Builders of lathes, milling machines and packing machines need an AC servo motor that turns one machine axis and holds it still when the power goes off. It bolts to a standard 110 mm motor mount, drives a keyed hub or coupling, and runs from a servo drive that the customer already has. It works in coolant splash and warm air, often for two shifts a day.

The maker is a mid-sized motor works with its own machining, presses, winding and paint. The region's suppliers offer castings of every kind, forgings, extrusions, sheet metal, plastics, rubber, springs, powder metal, printed parts and electronics.

| Item | Target or limit |
|---|---|
| Volume | 10,000 a year |
| Output | 6 N m at 3000 rpm, 18 N m peak |
| Supply | three-phase 220 V, 6 A continuous, 18 A peak |
| Holding, power off | at least 7.5 N m; release by 24 V DC, at most 1 A |
| Shaft load | 630 N across at mid-key, with 315 N pushing inward |
| Bearing life | 15,000 h at that load and 3000 rpm |
| Mount | 110 square flange, pilot 95 h7 by 5, M8 bolts on a 130 circle |
| Shaft end | 19 h6, ends 55 from the mounting face, key 6 x 6 (21.5 over key), M6 end thread |
| Feedback to drive | 2500 lines, A, B, Z and U, V, W, differential, 5 V |
| Cable connections | 4-way power and 15-way signal circular sockets, 39 square flange, holes 31 apart |
| Length behind mounting face | at most 310 mm |
| Height above shaft axis, cables off | at most 125 mm |
| Mass | at most 11.5 kg |
| Surroundings | 0 to 55 °C, IP65 with cables fitted, insulation class B |
| Works cost | at most 120 euros |

**Design reasoning**

**What the load asks of the front bearing**

The 630 N acts 37 mm ahead of the mounting face. With bearing centres at 14.5 and 160 mm behind it, the front bearing takes 630 × (1 + 51.5/145.5) = 853 N, or 866 N with its share of the rotor. A 6205 (14 kN) lasts (14,000/866)³ × 10⁶ / (3000 × 60) = 23,500 h. A lighter 6005 of the same bore (10.1 kN) gives 8,800 h and fails. Of the 315 N inward, 170 N is taken up by the bearing preload; the 145 N left is too small beside 866 N to shorten the life.

At the 19 mm section the bending stress is 630 N × 29.5 mm / 673 mm³ = 28 MPa. The peak torque adds 13 MPa of shear. The worst place is the 20 mm seal track at the bearing shoulder: 630 N × 41 mm / 785 mm³ = 33 MPa. Even tripled for the notch, that is 99 MPa, and C45 bears about 250 MPa in rotating bending.

**Where the brake goes, and other layout choices**

| Choice | Taken | Alternative | Why it loses |
|---|---|---|---|
| Brake | behind the rear bearing | ahead of the front bearing | 43 mm more overhang raises the front load to 1,052 N: 13,100 h |
| Housings | two lengths of one extrusion | die-cast housing | 1.5° of draft over 149 mm is 3.9 mm of wall to bore away |
| Winding | twelve coils, one per tooth | coils spanning several teeth | crossing end turns cost length and winding time |
| Encoder | own bearings, on a spring plate | disc on the shaft, chip on the housing | heat would change the reading gap by about 0.2 mm |

From the front stand the flange (13 mm), stator housing (149), middle plate (11), brake housing (55), rear plate (11) and encoder cover (41): 280 mm.

**Getting 6 N m from 6 A**

A closed motor without a fan can work at about 12 kPa of shear in the air gap. At a radius of 31 mm, 6.4 N m needs 6.4 / (2π × 0.031² × 12,000) = 88 mm of stack. I take 180 sheets of 0.5 mm, which make 90 mm.

Eight poles run at 200 Hz, which ordinary 0.5 mm sheet accepts; thinner sheet would cost more. Each coil has 29 turns of 1.18 mm wire, and four in series make a phase. That gives 6 / 1.09 = 5.5 A/mm².

Twelve slots and eight poles cog every 15°, so the rotor's two magnet rows stand 7.5° apart to cancel the main ripple. One sheet serves both halves: its rod holes are offset by 3.75°, and the rear pack is turned over.

The magnets are glued to flats and bound with glass tape to 61 mm. Each pulls outward with 0.022 kg × 0.028 m × 314² = 61 N at 3000 rpm. The stator bore of 62.4 mm leaves 0.7 mm of air.

**Keeping the stator tight in a hot housing**

The stack is 0.15 mm larger than its 100 mm bore. At 200 °C the aluminium opens by 100 × 23×10⁻⁶ × 180 = 0.41 mm, so the stack drops in. Aluminium outgrows steel by 0.0011 mm per degree here, so even a least grip of 0.115 mm lasts to about 120 °C. A spring pin only sets the stack's angle.

**Bearings that allow growth**

The front 6205 locates the shaft between a flange shoulder, a keeper plate, a shaft shoulder and a snap ring. The rear 6204 slides. Two wave washers of 47 N/mm, pressed 1.8 mm, preload both with 170 N.

**Holding without power**

Six springs of 85 N press an armature on a friction disc, and the disc on a fixed plate. Two faces hold 2 × 0.35 × 510 N × 0.026 m = 9.3 N m. Friction may fall to 0.283 before 7.5 N m is lost.

The disc slides on a square hub keyed to the shaft. Three ground spacers, 12.0 mm long, set the release gap: 12.0 − 6 − 5.8 = 0.2 mm. The 14 W coil draws 0.6 A.

**An encoder that follows the shaft**

The encoder sits on a 1:10 taper. A steel spring plate 0.3 mm thick stops it from turning but yields to 225 mm × 11×10⁻⁶ × 80 K = 0.2 mm of relative growth. Arc slots trim it by 10° each way. An M5 screw in the hub's own thread jacks it off the taper.

**Materials and processes at 10,000 a year**

| Pieces | Material | Process and what it asks |
|---|---|---|
| Flange, plates, cover, connector block | A380 | die casting: draft, cored rims, 0.5 mm stock on machined faces |
| Both housings | 6063-T6 | one extrusion with screw channels, sawn and bored |
| Stator and rotor sheets | M400-50A | progressive dies |
| Shaft | C45 | turned, seal track hardened, seats ground |
| Slot liners, separators, wedges | PET | die-cut; liners and separators creased hot |
| End insulators; encoder cap | PBT-GF30; PA6 | injection moulding |
| Brake plate, armature, keeper | S235 | blanked; the brake faces ground |
| Brake body; spacers | S235; 11SMnPb30 | turned |
| Brake hub | sintered steel | pressed, bore and flats ground |
| Encoder base, balance rings; encoder hub | 6061-T6; brass C360 | turned |
| Encoder spring plate; brake springs | stainless 301; spring steel | stamped; coiled |
| Encoder board | FR4 | etched, four layers |
| Socket caps, gaskets | NBR | moulded; the block gasket die-cut |

Bearings, magnets, sockets, seals, brake coil, friction disc, code disc, read chip and line drivers are bought. The flange's bolt slots are 10 mm wide in front and draft down to 9 mm behind, which still clears M8.

**Closing the body against coolant**

Five spigot joints carry 2 mm O-rings in 1.6 mm of depth, a 20 % squeeze. The long screws run outside them. A lip seal closes the shaft, bonded washers the keeper screws, and gaskets the connector block and sockets.

**Leads**

Three twisted phase leads pass a grommet in a 9 mm hole under the block. The earth lead has its own screw on a bare pad, and enough slack to come taut last. Fifteen encoder wires loop behind the encoder, so the cover comes off before the plug is pulled. The brake lead leaves through the top of its housing to a three-pin M8 plug and uses two of the pins. A plain nylon plug would let splash reach the contacts; this one has a gland on the lead's jacket and is sealed to IP65 when mated.

**Assembly and service**

1. Shrink the wound stator into its housing.
2. Build the rotor into the flange and guide both into the stator.
3. Add the middle plate and tighten the four tie screws.
4. Stack the brake on its hub with the shaft upright, then fit its housing and the rear plate.
5. Set the encoder to the phases, then fit cover, block and sockets.
6. Press in the shaft seal and key.

Brake service starts from the rear and leaves the rotor in place.

**Check against the brief**

| Target | Verdict |
|---|---|
| 6 and 18 N m | to be tested; estimates are 6.4 and 18.4 N m in the air gap, so drag uses up the margin; work the drag out first, and lengthen the stack if it passes 0.4 N m, which also raises the back EMF below |
| 3000 rpm on 220 V | to be tested; estimated back EMF is 195 V hot, 207 V cold; the winding's drop at 6 A must be added and set against the drive's output |
| Holding 7.5 N m | to be tested; 9.3 N m calculated at a friction of 0.35 |
| Release at 24 V, 1 A | current met, 0.6 A; pull across the gap to be tested |
| Bearing life | fatigue life met by calculation, 23,500 h against 15,000 h; grease life in the hot motor to be tested |
| Mount, shaft end, sockets | met: 110 square, pilot 95 h7 by 5, slots that take M8 bolts on a 130 circle; 19 h6, 55 long, 21.5 over key, M6; 4 and 15 pins, 39 square, holes 31 apart |
| Feedback | lines and tracks met by the disc; the board has two line drivers of four channels each, as one would leave two of the six signals without a pair; its signals are to be tested |
| Length | met, 280 mm of 310 allowed |
| Height | met, 109 mm over the power cap; the limit is 125 |
| Mass | estimated at 9.6 kg; to be weighed |
| IP65 | to be tested with all cables fitted; the brake's M8 plug is bought to IP65 when mated. It costs more than a plain one, and the customer's brake cable needs an M8 socket of the same rating |
| Class B, 55 °C air | to be tested; 130 °C leaves 75 K of rise, to be compared with the losses first |
| Cost | not costed; the shared extrusion, die castings, 0.5 mm sheet and tooth coils serve it, but bought pieces and works time must be added up against the 120 euros before release |

Weak spots, still open:

- Full torque at full speed leaves little voltage, so the 18 N m peak belongs to lower speeds. The buyer must say how fast he needs it.
- A steady 315 N pull outward would add to the preload and cut the front bearing's life to about 7,000 h; ask the buyer whether his drive pulls so.
- The held shaft can rock about 0.9°: 0.08/9 rad at the hub plus 0.04/11 rad at its key and 0.1/38 rad at the spacers. If the buyer's axis can't allow it, these fits must be closer.
- The brake gap has no adjuster, so the brake is for holding and not for regular stops. How many power-failure stops it bears must be worked out.

design.py (build123d, millimetres) builds the pieces and their assembly, and ends with product, the parts list, where each made piece names the folder of its shop programs. Its other words: bodies: what moves as one, the first standing still; joins: how the copies of a body hold; joints: a tree, each at 0 in the pose drawn; after: joints that move first; flexible: thin and springy; stops: copies that meet at the end of a range; springs: their two ends; cables: drawn only; order: each copy with the way it comes from, and how far; show: about six seconds of the product at work; stands: false if it is held, hung or bolted down; mounted: what a wall, door or bench holds; part_of: the larger machine; in_place: wound, tied or threaded where it sits; carries: the load of its use; yearly: how many are made in a year; spec: the ratings, loads, sizes and flows of such a product; drives: what moves each axis; tolerances: datums, sizes and fits that matter, by piece. Part 1 of 3:

FILE: design.py
"""AC servo motor, 110 mm flange, 6 N m at 3000 rpm, with holding brake and optical encoder.

Pieces on the shaft's axis are built along their own Z, which points rearward, with Y up.
Names that end in _Y are stations along the motor, measured rearward from the mounting face.
"""
import functools
import math

from build123d import *


# ---------------------------------------------------------------- frame
FRAME = 110
AXIS_Z = FRAME / 2
FLANGE_T, PLATE_T = 13, 11
STATOR_HOUSING_L, BRAKE_HOUSING_L, COVER_L = 149, 55, 41
MIDDLE_Y = FLANGE_T + STATOR_HOUSING_L
BRAKE_HOUSING_Y = MIDDLE_Y + PLATE_T
REAR_Y = BRAKE_HOUSING_Y + BRAKE_HOUSING_L
COVER_Y = REAR_Y + PLATE_T
DRAFT_OUT, DRAFT_IN, POCKET_DRAFT, DEEP_DRAFT, CAST_R = 1.5, 3, 4, 2.2, 1  # die-casting draft and root radius
PLATE_ARM, PLATE_DIAGONAL, PLATE_R = 72, 109, 1.5  # across the arms and across the notched corners
TIE_AT, TIE_HOLE, TIE_CHANNEL = (28.5, 48.5), 5.5, 6
TIE_SINK_D, TIE_SINK_H = 9.5, 5.5  # counterbores in the rear plate
RIM_GROOVE_R, RIM_GROOVE_W, CORE_PIN_D = 51.9, 2.2, 3.9
FLANGE_GROOVE_ANGLES, MIDDLE_GROOVE_ANGLES = [(-24.5, 24.5), (36, 54)], [(-27, 27), (34, 56)]  # from and to, in each quarter
REAR_GROOVE_ANGLES = [(-23, 23), (37, 39.5), (50.5, 53)]  # clear of the counterbores and of the cover's threads
STOCK = 0.5  # on the castings' machined faces
FLANGE_SWING, PLATE_SWING = 76, 67  # radii that clear the corners
LEAD_IN, NOSE_R = 0.6, 0.4  # chamfer of seats, and root radius of turned shoulders

# extrusion of both housings
BODY, BODY_ARM, BODY_DIAGONAL, RIB_R = 109.5, 71, 108, 0.5
SIDE_GROOVES = [(12.3, 2, 3), (16.5, 2.2, 3), (21, 2.4, 3), (26, 3, 2), (31.3, 3, 2)]  # place, width, depth
TOP_GROOVES = SIDE_GROOVES[2:]  # the underside has the same
NOTCH_GROOVES, NOTCH_GROOVE_W, NOTCH_GROOVE_H = (43, 47, 51), 2.2, 1.2
TOP_Z = AXIS_Z + BODY / 2
RAW_BORE, FRONT_BORE, BORE = 98, 99, 100

# spigots with O-ring grooves to ISO 3601-2
SPIGOT_L, SPIGOT_PLAY, SPIGOT_WALL = 7, 0.04, 4.2
CORD, GROOVE_AT, GROOVE_W, GROOVE_H = 2, 2, 2.7, 1.6

# front flange: pilot 95 h7 and M8 bolts on a 130 circle, the usual face of the 110 frame
FLANGE_R = 7
PILOT_D, PILOT_H = 95, 5
RECESS_D, RECESS_H = 76.5, 0.5
SLOT_CIRCLE, SLOT_W, SLOT_L = 131, 10, 13
NOTCH_W, NOTCH_H = 10, 8
TIE_L = BRAKE_HOUSING_Y - NOTCH_H  # tightened to 4.5 N m, which leaves room for the hot housing's growth
POCKET_RADII, POCKET_H, POCKET_WEB, POCKET_R, WEDGE_APEX = (23.3, 32.5), 6, 5.5, 2, 18
KEEPER_CIRCLE, KEEPER_SINK_D, KEEPER_SEAT_Y = 64, 9, 2
SEAL_WASHER = (4.5, 7, 1)  # bonded seal under each keeper screw
SEAL_D, SEAL_W, SEAL_Y = 40, 7, -4  # DIN 3760 A 20 x 40 x 7
SEAL_RIBS, SEAL_RIB = 6, (1.2, 0.8)  # ribs inside the seal's rim: depth, width
LIP_D, FLANGE_HUB_D, HUB_BOSS_D = 37, 62, 11
RIB_T, WEB_T = 4, 4
KEEPER_D, KEEPER_BORE, KEEPER_T, KEEPER_NIP = 76, 44, 4, 0.2

# bearings (bore, outside, width, inner ring's outside) and their stations
FRONT_BEARING, FRONT_BEARING_Y = (25, 52, 15, 33.6), 7  # 6205
REAR_BEARING, REAR_BEARING_Y = (20, 47, 14, 28.6), 153  # 6204
SMALL_BEARING = (12, 21, 5, 14.9)  # 6801
BEARING_GRIP, BEARING_SLIP = 0.01, 0.02
KEEPER_Y = FRONT_BEARING_Y + FRONT_BEARING[2]
# two nested wave washers of 47 N/mm each are pressed 1.8 and preload both bearings with 170 N
WAVE_Y, WAVE_H, WAVE_T, WAVE_RADII, WAVE_WASHERS = REAR_BEARING_Y + REAR_BEARING[2], 2, 0.5, (19.5, 23), 2
MIDDLE_HUB_D, MIDDLE_HUB_L, MIDDLE_HOLE = 56, 11, 38

# shaft: end 19 h6 with a key to DIN 6885 and an M6 centre hole
SHAFT_D, TIP_Y, TIP_CHAMFER, END_THREAD_L = 19, -55, 1, 22
SEAL_TRACK_D, SEAL_TRACK_Y = 20, -7
KEY_W, KEY_L, KEY_Y, KEY_SINK, KEY_HOLE_AT = 6, 30, -52, 3.5, 7
CENTRE_D = 6.6  # 60 degree centre at the mouth of the end hole
KEYWAY_W = KEY_W - 0.02  # P9
JOURNAL_Y, COLLAR_D, CORE_BORE, CORE_GRIP, SHOULDER_D = 4, 32, 28, 0.05, 26
HUB_SEAT_D, HUB_Y, HUB_L, HUB_KEY_L = 18, 171, 16, 12
TAIL_D, TAIL_Y, TAPER_Y, END_Y, END_D, TAPER = 15, 190, 236, 248.5, 8, 0.1  # 1:10 encoder taper
TAIL_THREAD_L, TAIL_CENTRE_D, TAIL_SINK_D, TAIL_SINK_H = 13, 6.7, 4.3, 3.2  # centre hole DIN 332 D M4
RING_T, RING_GROOVE_W, FRONT_GROOVE_D, HUB_GROOVE_D = 1.2, 1.3, 23.9, 17  # DIN 471
RELIEF_L, RELIEF_H = 2, 0.2  # grinding reliefs

# ---------------------------------------------------------------- stator and rotor
SHEET, SHEETS, STACK_Y = 0.5, 180, 42
STACK_L = SHEET * SHEETS
SLOTS, POLES, ROWS, STAGGER = 12, 8, 2, 7.5
STATOR_BORE, WELD_NOTCH_D = 62.4, 3
STATOR_GRIP = 0.15  # the housing is shrunk on at 200 C; the least grip, 0.115, lasts to 120 C
# a spring pin to ISO 8752 stands in the bore and clocks the stack as it is lowered in
STATOR_PIN_D, STATOR_PIN_L, STATOR_PIN_Y, STATOR_KEYWAY_W, STATOR_KEYWAY_H = 4, 6, 128, 4.3, 2
TOOTH_W, SLOT_FROM, SLOT_TO, SLOT_MOUTH, SLOT_R = 8, 33, 45, 2.6, 0.5
WEDGE_T, WEDGE_W = 0.5, 7
FILM_T = 0.25  # class B polyester film of the slot liners and phase separators
INSULATOR_D, INSULATOR_T, INSULATOR_LIP_H, INSULATOR_LIP_T, SADDLE_H = 97, 2.5, 5, 1.5, 1
LINER_L = STACK_L + 2 * INSULATOR_T
TURNS, WIRE_D = 29, 1.18  # 6.4 N m in the air gap at 6 A and 18.4 at 18 A, with the magnets at 100 C
COIL_FROM, COIL_TO, COIL_L = 34, 43.5, LINER_L + 2 * SADDLE_H
NEEDLE_LANE = 2.2  # between the two coils of a slot; a folded separator fills it after winding
SEPARATOR_FROM, SEPARATOR_TO, SEPARATOR_L = 34, SLOT_TO - FILM_T, COIL_L + 6
LINK_RADII, LINK_H, LINK_Y = (37, 44), 7, 141  # laced ring of coil links and star point, each in glass sleeving
CORE_FLATS, CORE_PIP_H, CORE_HOLE_D, CORE_HOLE_CIRCLE = 52.4, 0.8, 6, 41
CORE_HOLE_TURN = STAGGER / 2  # the rear pack is turned over, so that rods through both packs' holes set the stagger
MAGNET_W, MAGNET_T, MAGNET_CROWN_R, MAGNET_L = 20, 4, 24, STACK_L / ROWS
BAND_D = 61
BALANCE_D, BALANCE_T, BALANCE_EDGE = 58, 5, 0.5
BALANCE_BORE = CORE_BORE - 0.04  # tighter than the core, as aluminium grows more with heat
CORE_SEAT_Y = STACK_Y - BALANCE_T

# ---------------------------------------------------------------- brake
BRAKE_D, BRAKE_CIRCLE, BRAKE_TURN, BRAKE_PILOT_D, BRAKE_PILOT_H = 88, 76, 15, 88.3, 4
BRAKE_PLATE_T, BRAKE_PLATE_BORE = 4.8, 38
DISC_D, DISC_T = 64, 6
ARMATURE_T, ARMATURE_BORE, BRAKE_GAP = 5.8, 27, 0.2  # spacers, armature and disc are ground, and hold the gap within 0.06
HUB_RECESS_D, HUB_RECESS_H = 37, 1.5  # in the armature, clear of the hub's corners
BRAKE_BODY_L, BRAKE_BODY_BORE, BRAKE_BODY_EDGE, COIL_ROOM_RADII, COIL_ROOM_H = 26, 20, 0.5, (20, 32), 20.5
SPACER_D, SPACER_L, SPACER_PLAY, SPACER_EDGE = 8, DISC_T + ARMATURE_T + BRAKE_GAP, 0.1, 0.3
GUIDE_D = SPACER_D + SPACER_PLAY
SPRING_D, SPRING_WIRE, SPRING_COILS, SPRING_FREE, SPRING_L, SPRING_POCKET_D = 8, 1.4, 7, 22.5, 18, 8.5
HUB_FLATS, HUB_R, HUB_PLAY, HUB_KEYWAY_TO, HUB_EDGE, HUB_LAND = 28, 5, 0.08, 11.8, 0.5, 0.2
BRAKE_LEAD_D, LEAD_SLOT_W, LEAD_NOSE, BRAKE_BOSS_D = 3.5, 5, 2.5, 9
COIL_PLAY, COIL_SUNK = 0.2, 1
BRAKE_Y = BRAKE_HOUSING_Y + SPIGOT_L - BRAKE_PILOT_H
DISC_Y = BRAKE_Y + BRAKE_PLATE_T
ARMATURE_Y = DISC_Y + DISC_T
BRAKE_BODY_Y = DISC_Y + SPACER_L

# hole in the brake housing, and the plug that stands over it
LEAD_HOLE_Y, LEAD_HOLE_D, PIN_HOLE_AT, PIN_HOLE_D, PIN_HOLE_H = 204, 12, (7.5, 191), 2.5, 2.5
BUSH_SUNK, BUSH_GRIP, BUSH_LIP = 1, 0.6, 0.3
PLUG_AT, PLUG_LEAN = (-5.5, LEAD_HOLE_Y, 120), 20

# ---------------------------------------------------------------- encoder
REAR_WEB_AT, REAR_HOLE, STAY_CIRCLE, STAY_BOSS_D = 3, 17, 60, 8
STAY_T, STAY_RADII, STAY_TAB_W, STAY_TAB_CIRCLE = 0.3, (26, 32), 8, 39
STAY_TRIM = 10  # degrees each way in the spring plate's arc slots, to phase U, V and W to the magnets
ENCODER_D, ENCODER_NECK_D, ENCODER_L, ENCODER_STEP, ENCODER_LIP, ENCODER_LIP_D = 48, 45, 17.2, 10, 1, 18.5
ENCODER_ROOM_D, ENCODER_FLOOR = 33, 11.2
ENCODER_Y = COVER_Y + STAY_T
ENCODER_HUB_Y, ENCODER_HUB_L, ENCODER_TABLE_D, ENCODER_SHOULDER_D = 238.5, 23.5, 22, 14
HUB_NECK_D, HUB_NECK_L, NECK_FLATS, NECK_FLATS_L = 8, 7, 7, 3  # the neck stands through the board, with flats for a 7 mm tube spanner
JACK_THREAD, CONE_ROOM = 5, 1.5  # an M5 screw in place of the taper screw jacks the hub off; room behind the shaft's end
CODE_DISC_D, CODE_DISC_T, CODE_DISC_Y, TRACK_R = 30, 1, 253, 12.5
TAPER_SCREW_Y = ENCODER_HUB_Y + ENCODER_HUB_L
BOARD_D, BOARD_T, BOARD_HOLE, BOARD_CIRCLE, BOARD_Y = 44, 1.6, 9, 38.5, ENCODER_Y + ENCODER_L
HEADER_SIZE, HEADER_AT = (17, 4.3, 2.9), 15.5  # JST SH, 15 ways at 1 mm
ENCODER_CAP_L, ENCODER_CAP_T, BEAD_AT, BEAD_H, BEAD_GROOVE_H = 19, 1.5, 2, 0.55, 0.7
BEAD_SLOPE = 40  # of the bead's back, so that the cap pulls off by hand
SIGNAL_WIRE_D = 0.7

# ---------------------------------------------------------------- cover, block and sockets
COVER_D, COVER_WALL, COVER_BORE, COVER_DRAFT = 91.5, 3, 85, 1
EAR_CIRCLE, EAR_D, EAR_T = 100, 11, 4.5
SEAT_W, SEAT_H, SEAT_R = 41, 57, 2  # SEAT_H: above the axis
SEAT_WINDOW = (34, 27)
BLOCK_Y, BLOCK_H = 140, 26.5
BLOCK_ROOM, BLOCK_BOSS_D, BLOCK_FLOOR, BLOCK_WINDOW, BLOCK_SCREW_X = 34, 8, 4, (13, 28), 11
PHASE_Y, PHASE_HOLE_D, PHASE_BUSH_BORE = 146, 9, 7
EARTH_Y, EARTH_PAD_D, EARTH_PAD_H = 135.5, 9, 0.2  # spot face, masked from the paint
GASKET_T, GASKET_FITTED = 1, 0.8
STOP_WASHER = (4.3, 9, GASKET_FITTED)  # ISO 7089 M4; two lie in the block's gasket and set its squeeze
TOOTHED_WASHER = (4.3, 8, 0.5)
SOCKET_W, SOCKET_T, SOCKET_R, SOCKET_EDGE, SOCKET_PITCH = 39, 4, 3, 0.5, 31  # flange of the YD28 circular socket
BARREL_D, BARREL_H = 32, 24.5
INSERT_D, INSERT_H, CUP_H = 23, 5, 5
CAP_D, CAP_SKIRT_H, BRIM_D, BRIM_T, CAP_RING_RADII = 37, 15.5, 41, 2, (13.5, 16.5)
TAB_W, TAB_REACH, TAB_BLEND, STRAP_W, STRAP_T, STRAP_REACH = 8, 27.5, 3, 5, 1.3, 27.5
WASHER_T, LOCK_WASHER_T = 0.5, 0.8
BLOCK_Z = TOP_Z + GASKET_FITTED
POWER_SEAT = (0, BLOCK_Y, BLOCK_Z + BLOCK_H)
ENCODER_SEAT = (0, COVER_Y + COVER_L / 2, AXIS_Z + SEAT_H)

# tapped holes: pitch and tap drill; clearance holes
PITCH = {2: 0.4, 3: 0.5, 4: 0.7, 5: 0.8, 6: 1}
TAP_DRILL = {2: 1.6, 3: 2.5, 4: 3.3, 5: 4.2, 6: 5}
CLEAR = {2: 2.2, 3: 3.4, 4: 4.5, 5: 5.5}
M2_DEPTH, M3_DEPTH, M4_DEPTH, STAY_DEPTH = 5.5, 8, 7.5, 7  # full thread in blind holes


# ================================================================ patterns and sketches
def turn(point, angle):
    """A point turned about the origin."""
    c, s = math.cos(math.radians(angle)), math.sin(math.radians(angle))
    return (point[0] * c - point[1] * s, point[0] * s + point[1] * c)


def circle_of(d, count, start=0):
    return [turn((d / 2, 0), start + k * 360 / count) for k in range(count)]


FRONT_TIES = [turn(TIE_AT, 90 * k) for k in range(4)]
REAR_TIES = [(-x, y) for x, y in FRONT_TIES]
KEEPER_SCREWS = circle_of(KEEPER_CIRCLE, 3, 90)
BRAKE_MOUNTS = circle_of(BRAKE_CIRCLE, 3, BRAKE_TURN)
BRAKE_SPACERS = circle_of(BRAKE_CIRCLE, 3, BRAKE_TURN + 60)
BRAKE_SPRINGS = circle_of(BRAKE_CIRCLE, 6, BRAKE_TURN + 30)
COVER_SCREWS = circle_of(EAR_CIRCLE, 4, 45)
STAY_SCREWS = circle_of(STAY_CIRCLE, 2)
STAY_TABS = circle_of(STAY_TAB_CIRCLE, 2, 90)
BOARD_SCREWS = circle_of(BOARD_CIRCLE, 3, 30)
LINE_DRIVERS = circle_of(22, 2)  # clear of the tube spanner on the encoder hub's neck
SOCKET_SCREWS = circle_of(SOCKET_PITCH * math.sqrt(2), 4, 45)
BLOCK_SCREWS = circle_of(2 * BLOCK_SCREW_X, 2)
POWER_PINS = circle_of(12, 4, 270)
ENCODER_PINS = [(4 * (k - (n - 1) / 2), y) for n, y in ((4, -6), (4, -2), (4, 2), (3, 6)) for k in range(n)]


def lean(height, angle):
    """How far a drafted wall moves over its height."""
    return height * math.tan(math.radians(angle))


def outline(points, plane=Plane.XY):
    """A closed sketch through points; a third number rounds that corner."""
    with BuildSketch() as sketch:
        with BuildLine():
            Polyline(*[p[:2] for p in points], close=True)
        make_face()
        for u, v, radius in [p for p in points if len(p) > 2]:
            fillet(sketch.vertices().sort_by_distance((u, v, 0))[0], radius)
    return plane * sketch.sketch


def section(points):
    """Half section (radius, z) of a turned piece."""
    return outline(points, Plane.XZ)


def drafted(sketch, z, height, angle=DRAFT_OUT, radius=0):
    """A sketch raised from z by height (down, if negative), narrowing by the draft angle; radius rounds the far end's edges."""
    root = Plane(origin=(0, 0, z), z_dir=(0, 0, height))
    with BuildPart() as part:
        for face in sketch.faces():
            with BuildPart() as one:
                extrude(Pos(0, 0, z) * face, abs(height), dir=root.z_dir)
                draft([f for f in one.faces() if abs(f.normal_at().Z) < 0.5], root, angle)
                if radius:
                    fillet(one.edges().group_by(Axis.Z)[-1 if height > 0 else 0], radius)
    return part.part


def tapped(size, depth):
    """A blind tapped hole from z = 0 down, with its tap drill's run-out and point."""
    r, floor = TAP_DRILL[size] / 2, depth + 2 * PITCH[size]
    with BuildPart() as hole:
        revolve(section([(0, 0), (size / 2, 0), (size / 2, -depth), (r, -depth), (r, -floor), (0, -floor - lean(r, 20))]), Axis.Z)
    return hole.part


def spigot(bore, root, way):
    """Section points along a spigot, from its shoulder at z = root to its tip, way = +1 or -1 along Z."""
    r, groove = (bore - SPIGOT_PLAY) / 2, bore / 2 - GROOVE_H
    a, b, tip = root + way * GROOVE_AT, root + way * (GROOVE_AT + GROOVE_W), root + way * SPIGOT_L
    return [(r, root, NOSE_R), (r, a), (groove, a), (groove, b), (r, b), (r, tip - way * LEAD_IN), (r - LEAD_IN, tip)]


def mouth(d, z, way):
    """Section points of a bore's 20 degree lead-in, from its end face inward."""
    return [(d / 2 + LEAD_IN, z), (d / 2, z + way * 1.6)]


def sectors(radii, count, web, start, wedges=False):
    """A ring parted into pockets by radial webs, and by wedges round the keeper screws."""
    with BuildSketch() as sketch:
        Circle(radii[1])
        Circle(radii[0], mode=Mode.SUBTRACT)
        with PolarLocations(sum(radii) / 2, count, start):
            Rectangle(radii[1] - radii[0] + web, web, mode=Mode.SUBTRACT)
        if wedges:
            with PolarLocations(WEDGE_APEX, 3, 90):
                Polygon((0, 0), turn((radii[1], 0), -30), turn((radii[1], 0), 30), align=None, mode=Mode.SUBTRACT)
        fillet([v for v in sketch.vertices() if abs(v.Y) > 0.01], POCKET_R)
    return sketch.sketch


def cross_outline(size, arm, diagonal, radius):
    """The square with notched corners that the plates share."""
    a, b = arm / 2, diagonal / math.sqrt(2) - arm / 2
    quarter = [(size / 2, a), (b, a), (a, b), (a, size / 2)]
    return outline([(*turn(p, 90 * k), radius) for k in range(4) for p in quarter])


@functools.cache
def extrusion_section():
    """Ribbed 6063 profile of both housings, with eight channels for the tie screws."""
    half, arm, floor = BODY / 2, BODY_ARM / 2, BODY_ARM / 2 - NOTCH_GROOVE_H

    def eighth(grooves):
        points = []
        for at, w, h in grooves:
            points += [(half, at - w / 2), (half - h, at - w / 2), (half - h, at + w / 2), (half, at + w / 2)]
        points.append((half, arm))
        for at in reversed(NOTCH_GROOVES):
            a, b = at + NOTCH_GROOVE_W / 2, at - NOTCH_GROOVE_W / 2
            points += [(a, arm), (a, floor), (b, floor), (b, arm)]
        return points[:-2] + [(BODY_DIAGONAL / math.sqrt(2) - floor, floor)]

    quarter = eighth(SIDE_GROOVES) + [(y, x) for x, y in reversed(eighth(TOP_GROOVES))]
    upper = quarter + [(-x, y) for x, y in reversed(quarter)]
    with BuildSketch() as sketch:
        Polygon(*upper, *[(x, -y) for x, y in reversed(upper)], align=None)
        fillet(sketch.vertices(), RIB_R)
        Circle(RAW_BORE / 2, mode=Mode.SUBTRACT)
        with Locations(*FRONT_TIES, *REAR_TIES):
            Circle(TIE_CHANNEL / 2, mode=Mode.SUBTRACT)
    return sketch.sketch


def top_plane(height):
    """A plane above the axis of a piece that lies along Z; its own y runs against that Z."""
    return Plane(origin=(0, height, 0), x_dir=(1, 0, 0), z_dir=(0, 1, 0))


# ================================================================ frame
# Each casting is drawn as it leaves the die, with STOCK on the faces that are machined, and is then cut.
def cast_spigot(bore, root, way):
    """Section points of a spigot as cast, from its root to the inside of its tip."""
    r, tip = bore / 2 + STOCK, root + way * (SPIGOT_L + STOCK)
    return [(r + 0.1, root + way * STOCK), (r - 0.2, tip), (bore / 2 - SPIGOT_WALL, tip)]


def rounds(points, d):
    with BuildSketch() as sketch:
        with Locations(*points):
            Circle(d / 2)
    return sketch.sketch


def rim_grooves(angles):
    """Curved grooves that core out a plate's rim under the housing's end face."""
    with BuildSketch() as sketch:
        for start, end in [(a + 90 * k, b + 90 * k) for k in range(4) for a, b in angles]:
            SlotArc(Edge.make_circle(RIM_GROOVE_R, start_angle=start, end_angle=end), RIM_GROOVE_W)
    return sketch.sketch


RECESS_Y, FLANGE_HUB_END = RECESS_H - PILOT_H, KEEPER_Y - KEEPER_NIP
FLANGE_FRONT = [(SEAL_D / 2 + LEAD_IN, RECESS_Y), (RECESS_D / 2 - RECESS_H, RECESS_Y), (RECESS_D / 2, -PILOT_H),
                (PILOT_D / 2 - LEAD_IN, -PILOT_H), (PILOT_D / 2, LEAD_IN - PILOT_H), (PILOT_D / 2, 0, NOSE_R), (FLANGE_SWING, 0)]
SEAL_SEAT = [FLANGE_FRONT[0], (SEAL_D / 2, RECESS_Y + LEAD_IN), (SEAL_D / 2, SEAL_Y + SEAL_W, NOSE_R), (LIP_D / 2, SEAL_Y + SEAL_W), (LIP_D / 2, FRONT_BEARING_Y)]
FRONT_SEAT = [(FRONT_BEARING[1] / 2 + LEAD_IN, FLANGE_HUB_END), (FRONT_BEARING[1] / 2, FLANGE_HUB_END - LEAD_IN),
              (FRONT_BEARING[1] / 2, FRONT_BEARING_Y, NOSE_R), (LIP_D / 2, FRONT_BEARING_Y)]


def flange_casting():
    skin, floor, inner = RECESS_Y - STOCK, FRONT_BEARING_Y - 1, FRONT_BORE / 2 - SPIGOT_WALL
    seal, lip, seat, hub_top = SEAL_D / 2 - STOCK, LIP_D / 2 - STOCK, FRONT_BEARING[1] / 2 - STOCK, FLANGE_HUB_END + STOCK
    foot, back = inner - lean(FLANGE_T + SPIGOT_L - floor, DRAFT_IN), FLANGE_T + STOCK
    with BuildPart() as casting:
        with BuildSketch(mode=Mode.PRIVATE) as square:
            RectangleRounded(FRAME, FRAME, FLANGE_R)
        add(drafted(square.sketch, back, -back - STOCK))
        revolve(section([(0, skin), (RECESS_D / 2 - 1, skin), (RECESS_D / 2, -PILOT_H - STOCK), (PILOT_D / 2 + STOCK - 0.1, -PILOT_H - STOCK),
                         (PILOT_D / 2 + STOCK + 0.15, -STOCK), *cast_spigot(FRONT_BORE, FLANGE_T, 1), (0, FLANGE_T + SPIGOT_L + STOCK)]), Axis.Z)
        # hollow back with the bearing hub, the keeper's bosses and six deep pockets
        revolve(section([(0, floor), (foot, floor, CAST_R), cast_spigot(FRONT_BORE, FLANGE_T, 1)[-1], (0, FLANGE_T + SPIGOT_L + STOCK)]), Axis.Z, mode=Mode.SUBTRACT)
        with BuildSketch(mode=Mode.PRIVATE) as hub:
            Circle(FLANGE_HUB_D / 2)
            with Locations(*KEEPER_SCREWS):
                Circle(HUB_BOSS_D / 2)
            fillet([v for v in hub.vertices() if abs(math.hypot(v.X, v.Y) - FLANGE_HUB_D / 2) < 0.01 and abs(v.Y) > 1], POCKET_R)
        add(drafted(hub.sketch, floor, hub_top - floor, DEEP_DRAFT + 0.3))
        add(drafted(sectors(((KEEPER_CIRCLE + HUB_BOSS_D) / 2 + 0.3, foot - CAST_R - 0.1), 6, RIB_T, 0), floor, RECESS_Y + WEB_T - floor, POCKET_DRAFT, CAST_R), mode=Mode.SUBTRACT)
        # coring of the rim and of the bosses
        add(drafted(rim_grooves(FLANGE_GROOVE_ANGLES), back, -6.5, POCKET_DRAFT), mode=Mode.SUBTRACT)
        with BuildSketch(mode=Mode.PRIVATE) as corners:
            for k in range(4):
                with Locations(Rot(0, 0, 90 * k) * Pos(TIE_AT[1], TIE_AT[0] + 1.5)):
                    RectangleRounded(7.4, 8, 2.5)
        add(drafted(corners.sketch, back, -10, DRAFT_IN, CAST_R), mode=Mode.SUBTRACT)
        add(drafted(rounds(KEEPER_SCREWS, CORE_PIN_D + 0.4), hub_top, -10, DRAFT_IN), mode=Mode.SUBTRACT)
        add(drafted(rounds(KEEPER_SCREWS, CORE_PIN_D + 0.4), KEEPER_SEAT_Y, 7, DRAFT_IN + 0.5), mode=Mode.SUBTRACT)
        # cored seats of seal and bearing
        revolve(section([(0, skin), (seal + 0.2, skin), (seal - 0.3, SEAL_Y + SEAL_W - STOCK), (lip + 0.2, SEAL_Y + SEAL_W - STOCK), (lip - 0.3, FRONT_BEARING_Y + STOCK),
                         (seat - 0.45, FRONT_BEARING_Y + STOCK), (seat + 0.25, hub_top), (0, hub_top)]), Axis.Z, mode=Mode.SUBTRACT)
        # six pockets round the seal
        add(drafted(sectors(POCKET_RADII, 3, POCKET_WEB, 30, wedges=True), skin, POCKET_H + STOCK, POCKET_DRAFT, CAST_R), mode=Mode.SUBTRACT)
        add(drafted(rounds(KEEPER_SCREWS, KEEPER_SINK_D), skin, KEEPER_SEAT_Y - skin, POCKET_DRAFT), mode=Mode.SUBTRACT)
        # mounting slots, and notches for the tie screws' heads
        with BuildSketch(mode=Mode.PRIVATE) as slots:
            with PolarLocations(SLOT_CIRCLE / 2, 4, 45):
                SlotOverall(SLOT_L, SLOT_W)
        add(drafted(slots.sketch, -STOCK, FLANGE_T + 2 * STOCK, DEEP_DRAFT), mode=Mode.SUBTRACT)
        with BuildSketch(mode=Mode.PRIVATE) as notches:
            for k, point in enumerate(FRONT_TIES):
                with Locations(Pos(*point) * Rot(0, 0, 90 * k + 90) * Pos(NOTCH_W / 2, 0)):
                    SlotCenterToCenter(NOTCH_W, NOTCH_W)
        add(drafted(notches.sketch, -STOCK, NOTCH_H + STOCK, DRAFT_IN), mode=Mode.SUBTRACT)
    return casting.part


def make_front_flange():
    with BuildPart() as flange:
        add(flange_casting())
        back = spigot(FRONT_BORE, FLANGE_T, 1)
        revolve(section([*FLANGE_FRONT, (FLANGE_SWING, FLANGE_T), *back, (KEEPER_D / 2 + 2, back[-1][1]), (KEEPER_D / 2 + 2, FLANGE_HUB_END),
                         *FRONT_SEAT, *reversed(SEAL_SEAT[1:-1])]), Axis.Z, mode=Mode.INTERSECT)
        with Locations(*FRONT_TIES):
            Hole(TIE_HOLE / 2)
        with Locations(*KEEPER_SCREWS):
            Hole(CLEAR[4] / 2)
    return flange.part


STATOR_HOUSING_BORE = [*mouth(BORE, STATOR_HOUSING_L, -1), (BORE / 2, STACK_Y - FLANGE_T), (FRONT_BORE / 2, STACK_Y - FLANGE_T), *reversed(mouth(FRONT_BORE, 0, 1))]
BRAKE_HOUSING_BORE = [*mouth(BORE, BRAKE_HOUSING_L, -1), *reversed(mouth(BORE, 0, 1))]


def make_stator_housing():
    with BuildPart() as housing:
        extrude(extrusion_section(), STATOR_HOUSING_L)
        # stator seat with its shoulder
        revolve(section([(0, STATOR_HOUSING_L), *STATOR_HOUSING_BORE, (0, 0)]), Axis.Z, mode=Mode.SUBTRACT)
        # under the block: way for the phase leads, block screws, earth pad and stator pin
        with Locations(top_plane(BODY / 2) * Pos(0, FLANGE_T)):
            with Locations((0, -PHASE_Y)):
                Hole(PHASE_HOLE_D / 2, 10)
            with Locations(*[(x, -BLOCK_Y) for x, _ in BLOCK_SCREWS]):
                Hole(4 / 2, 10)
            with Locations((0, -EARTH_Y)):
                CounterBoreHole(4 / 2, EARTH_PAD_D / 2, EARTH_PAD_H, 10)
            with Locations((0, -STATOR_PIN_Y)):
                Hole(STATOR_PIN_D / 2, 10)
    return housing.part


def make_brake_housing():
    with BuildPart() as housing:
        extrude(extrusion_section(), BRAKE_HOUSING_L)
        revolve(section([(0, BRAKE_HOUSING_L), *BRAKE_HOUSING_BORE, (0, 0)]), Axis.Z, mode=Mode.SUBTRACT)
        with Locations(top_plane(BODY / 2)):
            with Locations((0, BRAKE_HOUSING_Y - LEAD_HOLE_Y)):
                Hole(LEAD_HOLE_D / 2, 10)
            with Locations((-PIN_HOLE_AT[0], BRAKE_HOUSING_Y - PIN_HOLE_AT[1])):
                Hole(PIN_HOLE_D / 2, PIN_HOLE_H)
    return housing.part


MIDDLE_WEB_AT, BRAKE_FACE_AT = WAVE_Y + WAVE_H - MIDDLE_Y, BRAKE_Y - MIDDLE_Y
REAR_SEAT_D = REAR_BEARING[1] + BEARING_SLIP
REAR_SEAT = [(REAR_SEAT_D / 2 + LEAD_IN, -MIDDLE_HUB_L), (REAR_SEAT_D / 2, LEAD_IN - MIDDLE_HUB_L),
             (REAR_SEAT_D / 2, MIDDLE_WEB_AT, NOSE_R), (MIDDLE_HOLE / 2, MIDDLE_WEB_AT)]
BRAKE_PILOT = [(BRAKE_PILOT_D / 2 + 0.3, PLATE_T + SPIGOT_L), (BRAKE_PILOT_D / 2, PLATE_T + SPIGOT_L - 0.3), (BRAKE_PILOT_D / 2, BRAKE_FACE_AT), (MIDDLE_HOLE / 2 + 8, BRAKE_FACE_AT)]


def plate_slab(groove_angles):
    with BuildPart() as slab:
        add(drafted(cross_outline(FRAME, PLATE_ARM, PLATE_DIAGONAL, PLATE_R), -STOCK, PLATE_T + 2 * STOCK))
        # coring of the rim
        add(drafted(rim_grooves(groove_angles), -STOCK, 6, POCKET_DRAFT + 0.5), mode=Mode.SUBTRACT)
        add(drafted(rounds(FRONT_TIES + REAR_TIES, CORE_PIN_D), -STOCK, 7, POCKET_DRAFT), mode=Mode.SUBTRACT)
    return slab.part


def middle_casting():
    hub, nose, seat, skin = MIDDLE_HUB_D / 2, -MIDDLE_HUB_L - STOCK, REAR_SEAT_D / 2 - STOCK, BRAKE_FACE_AT + STOCK
    foot = BORE / 2 - SPIGOT_WALL - lean(SPIGOT_L + STOCK, POCKET_DRAFT)
    with BuildPart() as casting:
        add(plate_slab(MIDDLE_GROOVE_ANGLES))
        # spigots, bearing hub, ribbed front and the brake's bosses
        revolve(section([(0, nose), (hub - lean(MIDDLE_HUB_L, DRAFT_IN), nose), (hub, -STOCK, CAST_R), (foot, -STOCK, CAST_R), *reversed(cast_spigot(BORE, 0, -1)),
                         *cast_spigot(BORE, PLATE_T, 1)[:2], (BRAKE_PILOT_D / 2 - STOCK + 0.2, PLATE_T + SPIGOT_L + STOCK), (BRAKE_PILOT_D / 2 - STOCK - 0.2, skin), (0, skin)]), Axis.Z)
        add(drafted(sectors((hub + CAST_R + 0.2, foot - CAST_R - 0.1), 6, RIB_T - 1, BRAKE_TURN + 30), -STOCK, MIDDLE_WEB_AT + STOCK, POCKET_DRAFT, CAST_R), mode=Mode.SUBTRACT)
        with BuildSketch(mode=Mode.PRIVATE) as room:
            Circle(BRAKE_D / 2 - 0.8)
            with PolarLocations(BRAKE_CIRCLE / 2 + HUB_BOSS_D / 2, 3, BRAKE_TURN):
                SlotCenterToCenter(HUB_BOSS_D, BRAKE_BOSS_D, mode=Mode.SUBTRACT)
            fillet([v for v in room.vertices() if math.hypot(v.X, v.Y) > BRAKE_D / 2 - 0.81 and abs(v.Y) > 1], POCKET_R)
        add(drafted(room.sketch, skin, PLATE_T - skin, POCKET_DRAFT, CAST_R), mode=Mode.SUBTRACT)
        revolve(section([(0, nose), (seat + 0.25, nose), (seat - 0.5, MIDDLE_WEB_AT - STOCK), (MIDDLE_HOLE / 2, MIDDLE_WEB_AT - STOCK),
                         (MIDDLE_HOLE / 2 + 0.4, PLATE_T), (0, PLATE_T)]), Axis.Z, mode=Mode.SUBTRACT)
    return casting.part


def make_middle_plate():
    with BuildPart() as plate:
        add(middle_casting())
        front, between = spigot(BORE, 0, -1), MIDDLE_HUB_D / 2 + 4
        revolve(section([(0, MIDDLE_WEB_AT), *reversed(REAR_SEAT[:-1]), (between, -MIDDLE_HUB_L), (between, -SPIGOT_L), *reversed(front), (PLATE_SWING, 0),
                         (PLATE_SWING, PLATE_T), *spigot(BORE, PLATE_T, 1), *BRAKE_PILOT[:-1], (0, BRAKE_FACE_AT)]), Axis.Z, mode=Mode.INTERSECT)
        with Locations(*FRONT_TIES, *REAR_TIES):
            Hole(5 / 2)
        with Locations(*BRAKE_MOUNTS):
            Hole(4 / 2)
    return plate.part


REAR_FLOOR = REAR_WEB_AT + WEB_T


def rear_casting():
    front, back = cast_spigot(BORE, 0, -1), cast_spigot(COVER_BORE, PLATE_T, 1)
    (r1, z1), (r2, z2) = front[-1], back[-1]
    with BuildPart() as casting:
        add(plate_slab(REAR_GROOVE_ANGLES))
        # spigots, a hollow on each side of the web, and the bosses of the encoder's spring plate
        revolve(section([(0, z1), *reversed(front), *back, (0, z2)]), Axis.Z)
        revolve(section([(0, z1), (r1, z1), (r1 - lean(REAR_FLOOR - z1, DRAFT_IN), REAR_FLOOR, CAST_R), (r2 + WEB_T - 1, REAR_FLOOR, CAST_R),
                         (r2 + WEB_T - 1.5, REAR_WEB_AT, CAST_R), (REAR_HOLE / 2, REAR_WEB_AT),
                         (REAR_HOLE / 2 + lean(WEB_T, 5), REAR_FLOOR), (r2 - lean(z2 - REAR_FLOOR, DRAFT_IN), REAR_FLOOR, CAST_R), (r2, z2), (0, z2)]), Axis.Z, mode=Mode.SUBTRACT)
        with Locations(*[(x, y, (REAR_FLOOR + PLATE_T + STOCK) / 2) for x, y in STAY_SCREWS]):
            Cone(STAY_BOSS_D / 2 + lean(PLATE_T - REAR_FLOOR, 5), STAY_BOSS_D / 2, PLATE_T + STOCK - REAR_FLOOR)
    return casting.part


def make_rear_plate():
    with BuildPart() as plate:
        add(rear_casting())
        revolve(section([(0, -SPIGOT_L), *reversed(spigot(BORE, 0, -1)), (PLATE_SWING, 0), (PLATE_SWING, PLATE_T),
                         *spigot(COVER_BORE, PLATE_T, 1), (0, PLATE_T + SPIGOT_L)]), Axis.Z, mode=Mode.INTERSECT)
        with Locations(Plane.XY.offset(PLATE_T)):
            with Locations(*REAR_TIES):
                CounterBoreHole(TIE_HOLE / 2, TIE_SINK_D / 2, TIE_SINK_H)
            with Locations(*STAY_SCREWS):
                Cylinder(TIE_SINK_D / 2, 2 * STOCK, align=(Align.CENTER, Align.CENTER, Align.MIN), mode=Mode.SUBTRACT)
                Hole(3 / 2)
            with Locations(*COVER_SCREWS):
                add(tapped(4, M4_DEPTH), mode=Mode.SUBTRACT)
    return plate.part


COVER_SEAT = [*mouth(COVER_BORE, 0, 1), (COVER_BORE / 2, SPIGOT_L + 0.5, NOSE_R), (COVER_BORE / 2 - 2, SPIGOT_L + 0.5)]
COVER_SOCKET_PLANE = top_plane(SEAT_H) * Pos(0, -COVER_L / 2)


def cover_window():
    """The room for the socket's back and its wires, which a slide forms."""
    with BuildSketch() as sketch:
        RectangleRounded(*SEAT_WINDOW, 4.5)
    return COVER_SOCKET_PLANE * drafted(sketch.sketch, STOCK, COVER_D / 4 + 2 - SEAT_H, DEEP_DRAFT)


def cover_room():
    inside, roof = COVER_BORE / 2 - STOCK + 0.15, COVER_L - COVER_WALL
    with BuildPart() as room:
        revolve(section([(0, -STOCK), (inside, -STOCK), (inside - lean(roof, DRAFT_OUT + 0.1), roof, 2), (0, roof)]), Axis.Z)
    return room.part


def cover_casting():
    r = COVER_D / 2
    half, narrow = SEAT_W / 2, SEAT_W / 2 - lean(COVER_L, COVER_DRAFT)
    with BuildPart() as casting:
        revolve(section([(0, -STOCK), (r, -STOCK), (r - lean(COVER_L, COVER_DRAFT), COVER_L, SEAT_R), (0, COVER_L)]), Axis.Z)
        with BuildSketch(mode=Mode.PRIVATE) as ears:
            with PolarLocations(EAR_CIRCLE / 2 - EAR_D / 2, 4, 45):
                SlotCenterToCenter(EAR_D, EAR_D)
        add(drafted(ears.sketch, -STOCK, EAR_T + STOCK, DRAFT_IN))
        # seat of the encoder socket
        seat = [(half, -STOCK), (narrow, COVER_L - 0.8), (narrow - 0.8, COVER_L)]
        extrude(outline(seat + [(-x, z) for x, z in reversed(seat)], Plane.XZ.offset(-SEAT_H - STOCK)), SEAT_H - r / 2, dir=(0, -1, 0))
        # cup and window
        add(cover_room(), mode=Mode.SUBTRACT)
        add(cover_window(), mode=Mode.SUBTRACT)
    return casting.part


def make_encoder_cover():
    with BuildPart() as cover:
        add(cover_casting())
        split(bisect_by=Plane.XY, keep=Keep.TOP)
        split(bisect_by=top_plane(SEAT_H), keep=Keep.BOTTOM)
        revolve(section([(0, 0), *COVER_SEAT[:-1], (0, COVER_SEAT[-1][1])]), Axis.Z, mode=Mode.SUBTRACT)
        with Locations(*COVER_SCREWS):
            Hole(CLEAR[4] / 2)
        with Locations(COVER_SOCKET_PLANE):
            with Locations(*SOCKET_SCREWS):
                add(tapped(3, M3_DEPTH), mode=Mode.SUBTRACT)
    return cover.part


def block_casting():
    top = BLOCK_H + STOCK
    with BuildPart() as casting:
        with BuildSketch(mode=Mode.PRIVATE) as square:
            RectangleRounded(SEAT_W, SEAT_W, SEAT_R + 1)
        add(drafted(square.sketch, top, -top - STOCK, COVER_DRAFT))
        # hollow, with a floor for two screws and a window for the leads
        with BuildSketch(mode=Mode.PRIVATE) as room:
            Rectangle(BLOCK_ROOM, BLOCK_ROOM)
            with Locations(*SOCKET_SCREWS):
                Circle(BLOCK_BOSS_D / 2, mode=Mode.SUBTRACT)
            fillet(room.vertices(), 2.5)
        add(drafted(room.sketch, top, BLOCK_FLOOR - top, DEEP_DRAFT, 0.8), mode=Mode.SUBTRACT)
        with BuildSketch(mode=Mode.PRIVATE) as window:
            RectangleRounded(*BLOCK_WINDOW, 3)
        add(drafted(window.sketch, BLOCK_FLOOR, -BLOCK_FLOOR - STOCK, POCKET_DRAFT + 1), mode=Mode.SUBTRACT)
    return casting.part


def make_connector_block():
    with BuildPart() as block:
        add(block_casting())
        split(bisect_by=Plane.XY, keep=Keep.TOP)
        split(bisect_by=Plane.XY.offset(BLOCK_H), keep=Keep.BOTTOM)
        with Locations(*BLOCK_SCREWS):
            Hole(CLEAR[4] / 2)
        with Locations(*[(x, y, BLOCK_H) for x, y in SOCKET_SCREWS]):
            add(tapped(3, M3_DEPTH), mode=Mode.SUBTRACT)
    return block.part


def make_block_gasket():
    with BuildPart() as gasket:
        with BuildSketch():
            RectangleRounded(SEAT_W - 1, SEAT_W - 1, SEAT_R + 1)
            RectangleRounded(BLOCK_WINDOW[0] - 1, BLOCK_WINDOW[1] + 2, 3, mode=Mode.SUBTRACT)
            SlotCenterToCenter(2 * BLOCK_SCREW_X, STOP_WASHER[1] + 0.8, mode=Mode.SUBTRACT)
        extrude(amount=GASKET_T)
    return gasket.part


CAP_ROOF = GASKET_FITTED + BARREL_H
CAP_BORE = BARREL_D - 0.6


def make_socket_cap():
    """Dust cap, strap and the socket's gasket in one moulding; z = 0 is the seat."""
    top, low, under = CAP_ROOF + BRIM_T, CAP_ROOF - CAP_SKIRT_H, (GASKET_FITTED - GASKET_T) / 2
    a, b = CAP_RING_RADII
    with BuildPart() as cap:
        revolve(section([(CAP_BORE / 2, CAP_ROOF), (CAP_BORE / 2, low + 1), (CAP_BORE / 2 + 0.5, low), (CAP_D / 2, low, 0.5), (CAP_D / 2, CAP_ROOF)]), Axis.Z)
        # brim with its pull tab, and the ring in its top
        with BuildSketch(Plane.XY.offset(CAP_ROOF)) as brim:
            Circle(BRIM_D / 2)
            with Locations((TAB_REACH / 2, 0)):
                SlotOverall(TAB_REACH, TAB_W)
            fillet([v for v in brim.vertices() if abs(math.hypot(v.X, v.Y) - BRIM_D / 2) < 0.01 and abs(v.Y) > 1], TAB_BLEND)
        extrude(amount=BRIM_T)
        revolve(section([(b, top), (b - 0.3, top - 0.3), (a + 0.3, top - 0.3), (a, top)]), Axis.Z, mode=Mode.SUBTRACT)
        # the strap is moulded in the bow that it takes when the cap is on
        with BuildSketch(Plane.XZ):
            with BuildLine():
                start, end = (1 - BRIM_D / 2, top), (-SOCKET_W / 2, under)
                ThreePointArc(start, (-STRAP_REACH, top / 2), end)
                Line(end, (end[0] + 0.8, under + GASKET_T))
                ThreePointArc((end[0] + 0.8, under + GASKET_T), (STRAP_T - STRAP_REACH, top / 2), (start[0] + 0.3, top - STRAP_T))
                Line((start[0] + 0.3, top - STRAP_T), start)
            make_face()
        extrude(amount=STRAP_W / 2, both=True)
        with BuildSketch(Plane.XY.offset(under)):
            RectangleRounded(SOCKET_W + 0.6, SOCKET_W + 0.6, SOCKET_R)
            Circle(CAP_BORE / 2 + 0.5, mode=Mode.SUBTRACT)
            with Locations(*SOCKET_SCREWS):
                Circle(CLEAR[3] / 2, mode=Mode.SUBTRACT)
        extrude(amount=GASKET_T)
    return cap.part


def socket(pins, pin_d):
    """Flanged circular socket; z = 0 is the underside of its flange."""
    with BuildPart() as part:
        with BuildSketch():
            RectangleRounded(SOCKET_W, SOCKET_W, SOCKET_R)
            with Locations(*SOCKET_SCREWS):
                Circle(CLEAR[3] / 2, mode=Mode.SUBTRACT)
        extrude(amount=SOCKET_T)
        fillet(part.faces().sort_by()[-1].outer_wire().edges(), SOCKET_EDGE)
        # barrel, key, insert, pins and solder cups
        r, floor = BARREL_D / 2, 9
        revolve(section([(0, -INSERT_H), (INSERT_D / 2, -INSERT_H), (INSERT_D / 2, 1), (r, 1), (r, BARREL_H - LEAD_IN), (r - LEAD_IN, BARREL_H),
                         (r - 2, BARREL_H), (r - 2, floor), (0, floor)]), Axis.Z)
        with Locations((0, r - 2.5, floor)):
            Box(3, 2, 13, align=(Align.CENTER, Align.CENTER, Align.MIN))
        with BuildSketch(Plane.XY.offset(-INSERT_H - CUP_H)):
            with Locations(*pins):
                Circle(pin_d / 2)
        extrude(amount=INSERT_H + CUP_H + floor + 10)
    return part.part


def make_power_socket():
    return socket(POWER_PINS, 3)


def make_encoder_socket():
    return socket(ENCODER_PINS, 1.5)


def make_bearing_keeper():
    with BuildPart() as keeper:
        with BuildSketch():
            Circle(KEEPER_D / 2)
            Circle(KEEPER_BORE / 2, mode=Mode.SUBTRACT)
        extrude(amount=KEEPER_T)
        with Locations(*KEEPER_SCREWS):
            Hole(4 / 2)
    return keeper.part


# ================================================================ shaft and rotor
def taper_r(y):
    return (END_D + (END_Y - y) * TAPER) / 2


def relief(d, y, way):
    """Section points of a grinding relief that ends in the shoulder at y; way points to the shoulder."""
    return [(d / 2, y - way * RELIEF_L), (d / 2 - RELIEF_H, y - way * (RELIEF_L - 0.8)), (d / 2 - RELIEF_H, y, NOSE_R + 0.2)]


def step_up(d, y, way, chamfer_size=LEAD_IN):
    """Section points of the chamfered edge where diameter d begins at y and runs on along way."""
    return [(d / 2 - chamfer_size, y), (d / 2, y + way * chamfer_size)]


FRONT_JOURNAL, REAR_JOURNAL, CORE_SEAT = FRONT_BEARING[0] + BEARING_GRIP, REAR_BEARING[0] + BEARING_GRIP, CORE_BORE + CORE_GRIP
CORE_END_Y = STACK_Y + STACK_L + BALANCE_T + 1
HUB_JOURNAL = HUB_SEAT_D - 0.02
# each half runs from its end to the collar
SHAFT_FRONT = [*step_up(SHAFT_D, TIP_Y, 1, TIP_CHAMFER), (SHAFT_D / 2, SEAL_TRACK_Y - 0.5), (SEAL_TRACK_D / 2, SEAL_TRACK_Y + 0.5),
               (SEAL_TRACK_D / 2, JOURNAL_Y, NOSE_R + 0.2), *step_up(FRONT_JOURNAL, JOURNAL_Y, 1, 0.3),
               *relief(FRONT_JOURNAL, KEEPER_Y, 1), *step_up(COLLAR_D, KEEPER_Y, 1, 0.3)]
SHAFT_REAR = [(END_D / 2 - 0.3, END_Y), (taper_r(END_Y - 0.3), END_Y - 0.3), (taper_r(TAPER_Y), TAPER_Y, NOSE_R + 0.2), *step_up(TAIL_D, TAPER_Y, -1),
              (TAIL_D / 2, TAIL_Y, NOSE_R + 0.2), *step_up(HUB_JOURNAL, TAIL_Y, -1), *relief(HUB_JOURNAL, HUB_Y, -1), *step_up(REAR_JOURNAL, HUB_Y, -1, 0.3),
              *relief(REAR_JOURNAL, REAR_BEARING_Y, -1), *step_up(SHOULDER_D, REAR_BEARING_Y, -1, 0.3),
              (SHOULDER_D / 2, CORE_END_Y + 3), (CORE_SEAT / 2, CORE_END_Y), *relief(CORE_SEAT, CORE_SEAT_Y, -1), *step_up(COLLAR_D, CORE_SEAT_Y, -1, 0.3)]
RING_GROOVES = [(FRONT_GROOVE_D, FRONT_BEARING_Y - RING_GROOVE_W), (HUB_GROOVE_D, HUB_Y + HUB_L)]  # diameter, front flank
HUB_KEY_Y = HUB_Y + (HUB_L - HUB_KEY_L) / 2
KEYWAYS = [(SHAFT_D, KEY_Y, KEY_L), (HUB_SEAT_D, HUB_KEY_Y, HUB_KEY_L)]  # seat, front end, length

def make_shaft():
    with BuildPart() as shaft:
        revolve(section([(0, TIP_Y), *SHAFT_FRONT, *reversed(SHAFT_REAR), (0, END_Y)]), Axis.Z)
        for d, y in RING_GROOVES:
            revolve(section([(d / 2, y), (COLLAR_D / 2, y), (COLLAR_D / 2, y + RING_GROOVE_W), (d / 2, y + RING_GROOVE_W)]), Axis.Z, mode=Mode.SUBTRACT)
        for d, y, length in KEYWAYS:
            with BuildSketch(Plane.YZ.offset(d / 2 - KEY_SINK)):
                with Locations((0, y + length / 2)):
                    SlotOverall(length, KEYWAY_W, rotation=90)
            extrude(amount=KEY_W, mode=Mode.SUBTRACT)
        with Locations(Pos(0, 0, TIP_Y) * Rot(180, 0, 0)):
            add(tapped(6, END_THREAD_L), mode=Mode.SUBTRACT)
            Cone(0, CENTRE_D / 2, lean(CENTRE_D / 2, 60), align=(Align.CENTER, Align.CENTER, Align.MAX), mode=Mode.SUBTRACT)
        with Locations((0, 0, END_Y)):
            add(tapped(4, TAIL_THREAD_L), mode=Mode.SUBTRACT)
            Hole(TAIL_SINK_D / 2, TAIL_SINK_H)
            Cone(0, TAIL_CENTRE_D / 2, lean(TAIL_CENTRE_D / 2, 60), align=(Align.CENTER, Align.CENTER, Align.MAX), mode=Mode.SUBTRACT)
    return shaft.part


def key(length, jack_hole=False):
    """DIN 6885 A key along Z from 0, standing on x = 0."""
    with BuildPart() as part:
        with BuildSketch(Plane.YZ):
            with Locations((0, length / 2)):
                SlotOverall(length, KEY_W, rotation=90)
        extrude(amount=KEY_W)
        chamfer(part.edges().group_by(Axis.X)[-1] + part.edges().group_by(Axis.X)[0], 0.3)
        if jack_hole:
            with Locations(Plane.YZ * Pos(0, KEY_HOLE_AT)):
                Hole(3 / 2)
    return part.part


def make_shaft_key():
    return key(KEY_L, True)


def make_hub_key():
    return key(HUB_KEY_L)


def core_corners():
    """Outline of a rotor sheet: eight flats for the magnets, with a pip between each two."""
    u, v = CORE_FLATS / 2, MAGNET_W / 2 + 0.1
    flat = [(u + CORE_PIP_H, -v, 0.3), (u, -v), (u, v), (u + CORE_PIP_H, v, 0.3)]
    return [(*turn(p, k * 360 / POLES), *p[2:]) for k in range(POLES) for p in flat]


def make_rotor_lamination():
    with BuildPart() as sheet:
        with BuildSketch():
            add(outline(core_corners()))
            Circle(CORE_BORE / 2, mode=Mode.SUBTRACT)
            with PolarLocations(CORE_HOLE_CIRCLE / 2, POLES, CORE_HOLE_TURN):
                Circle(CORE_HOLE_D / 2, mode=Mode.SUBTRACT)
        extrude(amount=SHEET)
    return sheet.part


def magnet_section():
    with BuildSketch() as sketch:
        with Locations((CORE_FLATS / 2 + MAGNET_T - MAGNET_CROWN_R, 0)):
            Circle(MAGNET_CROWN_R)
        with Locations((CORE_FLATS / 2 + MAGNET_T, 0)):
            Rectangle(2 * MAGNET_T, MAGNET_W, mode=Mode.INTERSECT)
    return sketch.sketch


def make_magnet():
    with BuildPart() as magnet:
        extrude(magnet_section(), MAGNET_L)
    return magnet.part


def make_magnet_band():
    """Glass tape whose resin fills the valleys between the magnets."""
    with BuildPart() as band:
        Cylinder(BAND_D / 2, STACK_L, align=(Align.CENTER, Align.CENTER, Align.MIN))
        for row in range(ROWS):
            with BuildSketch(Plane.XY.offset(row * MAGNET_L).rotated((0, 0, row * STAGGER))):
                Circle(CORE_FLATS / 2 + 2.8)
                with PolarLocations(0, POLES):
                    add(magnet_section())
            extrude(amount=MAGNET_L, mode=Mode.SUBTRACT)
    return band.part


def ring_section(bore, d, length, edge):
    a, b = bore / 2, d / 2
    return [(a + edge, 0), (b - edge, 0), (b, edge), (b, length - edge), (b - edge, length), (a + edge, length), (a, length - edge), (a, edge)]


def ring(bore, d, length, edge=0):
    with BuildPart() as part:
        revolve(section(ring_section(bore, d, length, edge) if edge else [(bore / 2, 0), (d / 2, 0), (d / 2, length), (bore / 2, length)]), Axis.Z)
    return part.part


def make_balance_ring():
    with BuildPart() as part:
        revolve(section(ring_section(BALANCE_BORE, BALANCE_D, BALANCE_T, BALANCE_EDGE)), Axis.Z)
    return part.part


# ================================================================ stator
def slot_half_width(r, inset=0):
    """Half width of a slot at r along its middle line, inset from the teeth's flanks."""
    half = math.pi / SLOTS
    return r * math.tan(half) - (TOOTH_W / 2 + inset) / math.cos(half)


def slot_corners(inset=0, radius=SLOT_R):
    a, b = SLOT_FROM + inset, SLOT_TO - inset
    return [(a, -slot_half_width(a, inset), radius), (b, -slot_half_width(b, inset), radius), (b, slot_half_width(b, inset), radius), (a, slot_half_width(a, inset), radius)]


def slot_outline():
    m, r = SLOT_MOUTH / 2, STATOR_BORE / 2 - 1
    return [(r, -m), (SLOT_FROM, -m), *slot_corners(), (SLOT_FROM, m), (r, m)]


def slotted_ring(d, bore):
    with BuildSketch() as sketch:
        Circle(d / 2)
        Circle(bore / 2, mode=Mode.SUBTRACT)
        with PolarLocations(0, SLOTS, 180 / SLOTS):
            add(outline(slot_outline()), mode=Mode.SUBTRACT)
    return sketch.sketch


def make_stator_lamination():
    with BuildPart() as sheet:
        with BuildSketch():
            add(slotted_ring(BORE + STATOR_GRIP, STATOR_BORE))
            with PolarLocations(BORE / 2, 4, 360 / SLOTS):  # notches for the weld seams, behind four teeth
                Circle(WELD_NOTCH_D / 2, mode=Mode.SUBTRACT)
            with Locations((0, BORE / 2)):  # keyway for the pin, behind the top tooth
                RectangleRounded(STATOR_KEYWAY_W, 2 * STATOR_KEYWAY_H, 0.3, mode=Mode.SUBTRACT)
        extrude(amount=SHEET)
    return sheet.part


def make_stator_pin():
    with BuildPart() as pin:
        add(ring(STATOR_PIN_D - 1.6, STATOR_PIN_D + 0.04, STATOR_PIN_L, 0.2))
        with Locations((0, STATOR_PIN_D / 2, STATOR_PIN_L / 2)):
            Box(0.5, STATOR_PIN_D, STATOR_PIN_L, mode=Mode.SUBTRACT)
    return pin.part


def make_end_insulator():
    r, top, t = INSULATOR_D / 2, INSULATOR_T + INSULATOR_LIP_H, INSULATOR_LIP_T
    with BuildPart() as insulator:
        extrude(slotted_ring(INSULATOR_D, STATOR_BORE + 0.6), INSULATOR_T)
        # outer wall and tooth lips that keep the end turns
        revolve(section([(r - t - 0.3, INSULATOR_T), (r - 0.3, INSULATOR_T), (r - 0.4, top), (r - t - 0.2, top)]), Axis.Z)
        with BuildSketch(mode=Mode.PRIVATE) as lips:
            with PolarLocations(COIL_FROM - t / 2 - 0.5, SLOTS):
                RectangleRounded(t, TOOTH_W - 1, 0.4)
        add(drafted(lips.sketch, INSULATOR_T, INSULATOR_LIP_H, 1))
        # rounded saddles that carry the wire over the liners' ends
        with BuildSketch(mode=Mode.PRIVATE) as saddles:
            with PolarLocations((COIL_FROM + COIL_TO) / 2 + 0.5, SLOTS):
                RectangleRounded(COIL_TO - COIL_FROM, TOOTH_W - 0.4, 1.8)
        add(drafted(saddles.sketch, INSULATOR_T, SADDLE_H, 20, SADDLE_H))
    return insulator.part


def liner_section():
    m, inner = SLOT_MOUTH / 2, SLOT_FROM + FILM_T
    return outline([(SLOT_FROM, -m), *slot_corners(), (SLOT_FROM, m), (inner, m), *reversed(slot_corners(FILM_T, SLOT_R - FILM_T)), (inner, -m)])


def make_slot_liner():
    with BuildPart() as liner:
        extrude(liner_section(), LINER_L, dir=(0, 0, 1))
    return liner.part


def make_phase_separator():
    """Film folded to a U, whose legs lie on the two coils of a slot and reach on between their end turns."""
    with BuildPart() as separator:
        with BuildSketch():
            with Locations((SEPARATOR_FROM, 0)):
                SlotOverall(2 * (SEPARATOR_TO - SEPARATOR_FROM), NEEDLE_LANE)
                SlotOverall(2 * (SEPARATOR_TO - SEPARATOR_FROM - FILM_T), NEEDLE_LANE - 2 * FILM_T, mode=Mode.SUBTRACT)
                Rectangle(SEPARATOR_TO, 2 * NEEDLE_LANE, align=(Align.MAX, Align.CENTER), mode=Mode.SUBTRACT)
        extrude(amount=SEPARATOR_L)
    return separator.part


def make_slot_wedge():
    with BuildPart() as wedge:
        with BuildSketch():
            RectangleRounded(LINER_L, WEDGE_W, 1)
        extrude(amount=WEDGE_T)
    return wedge.part
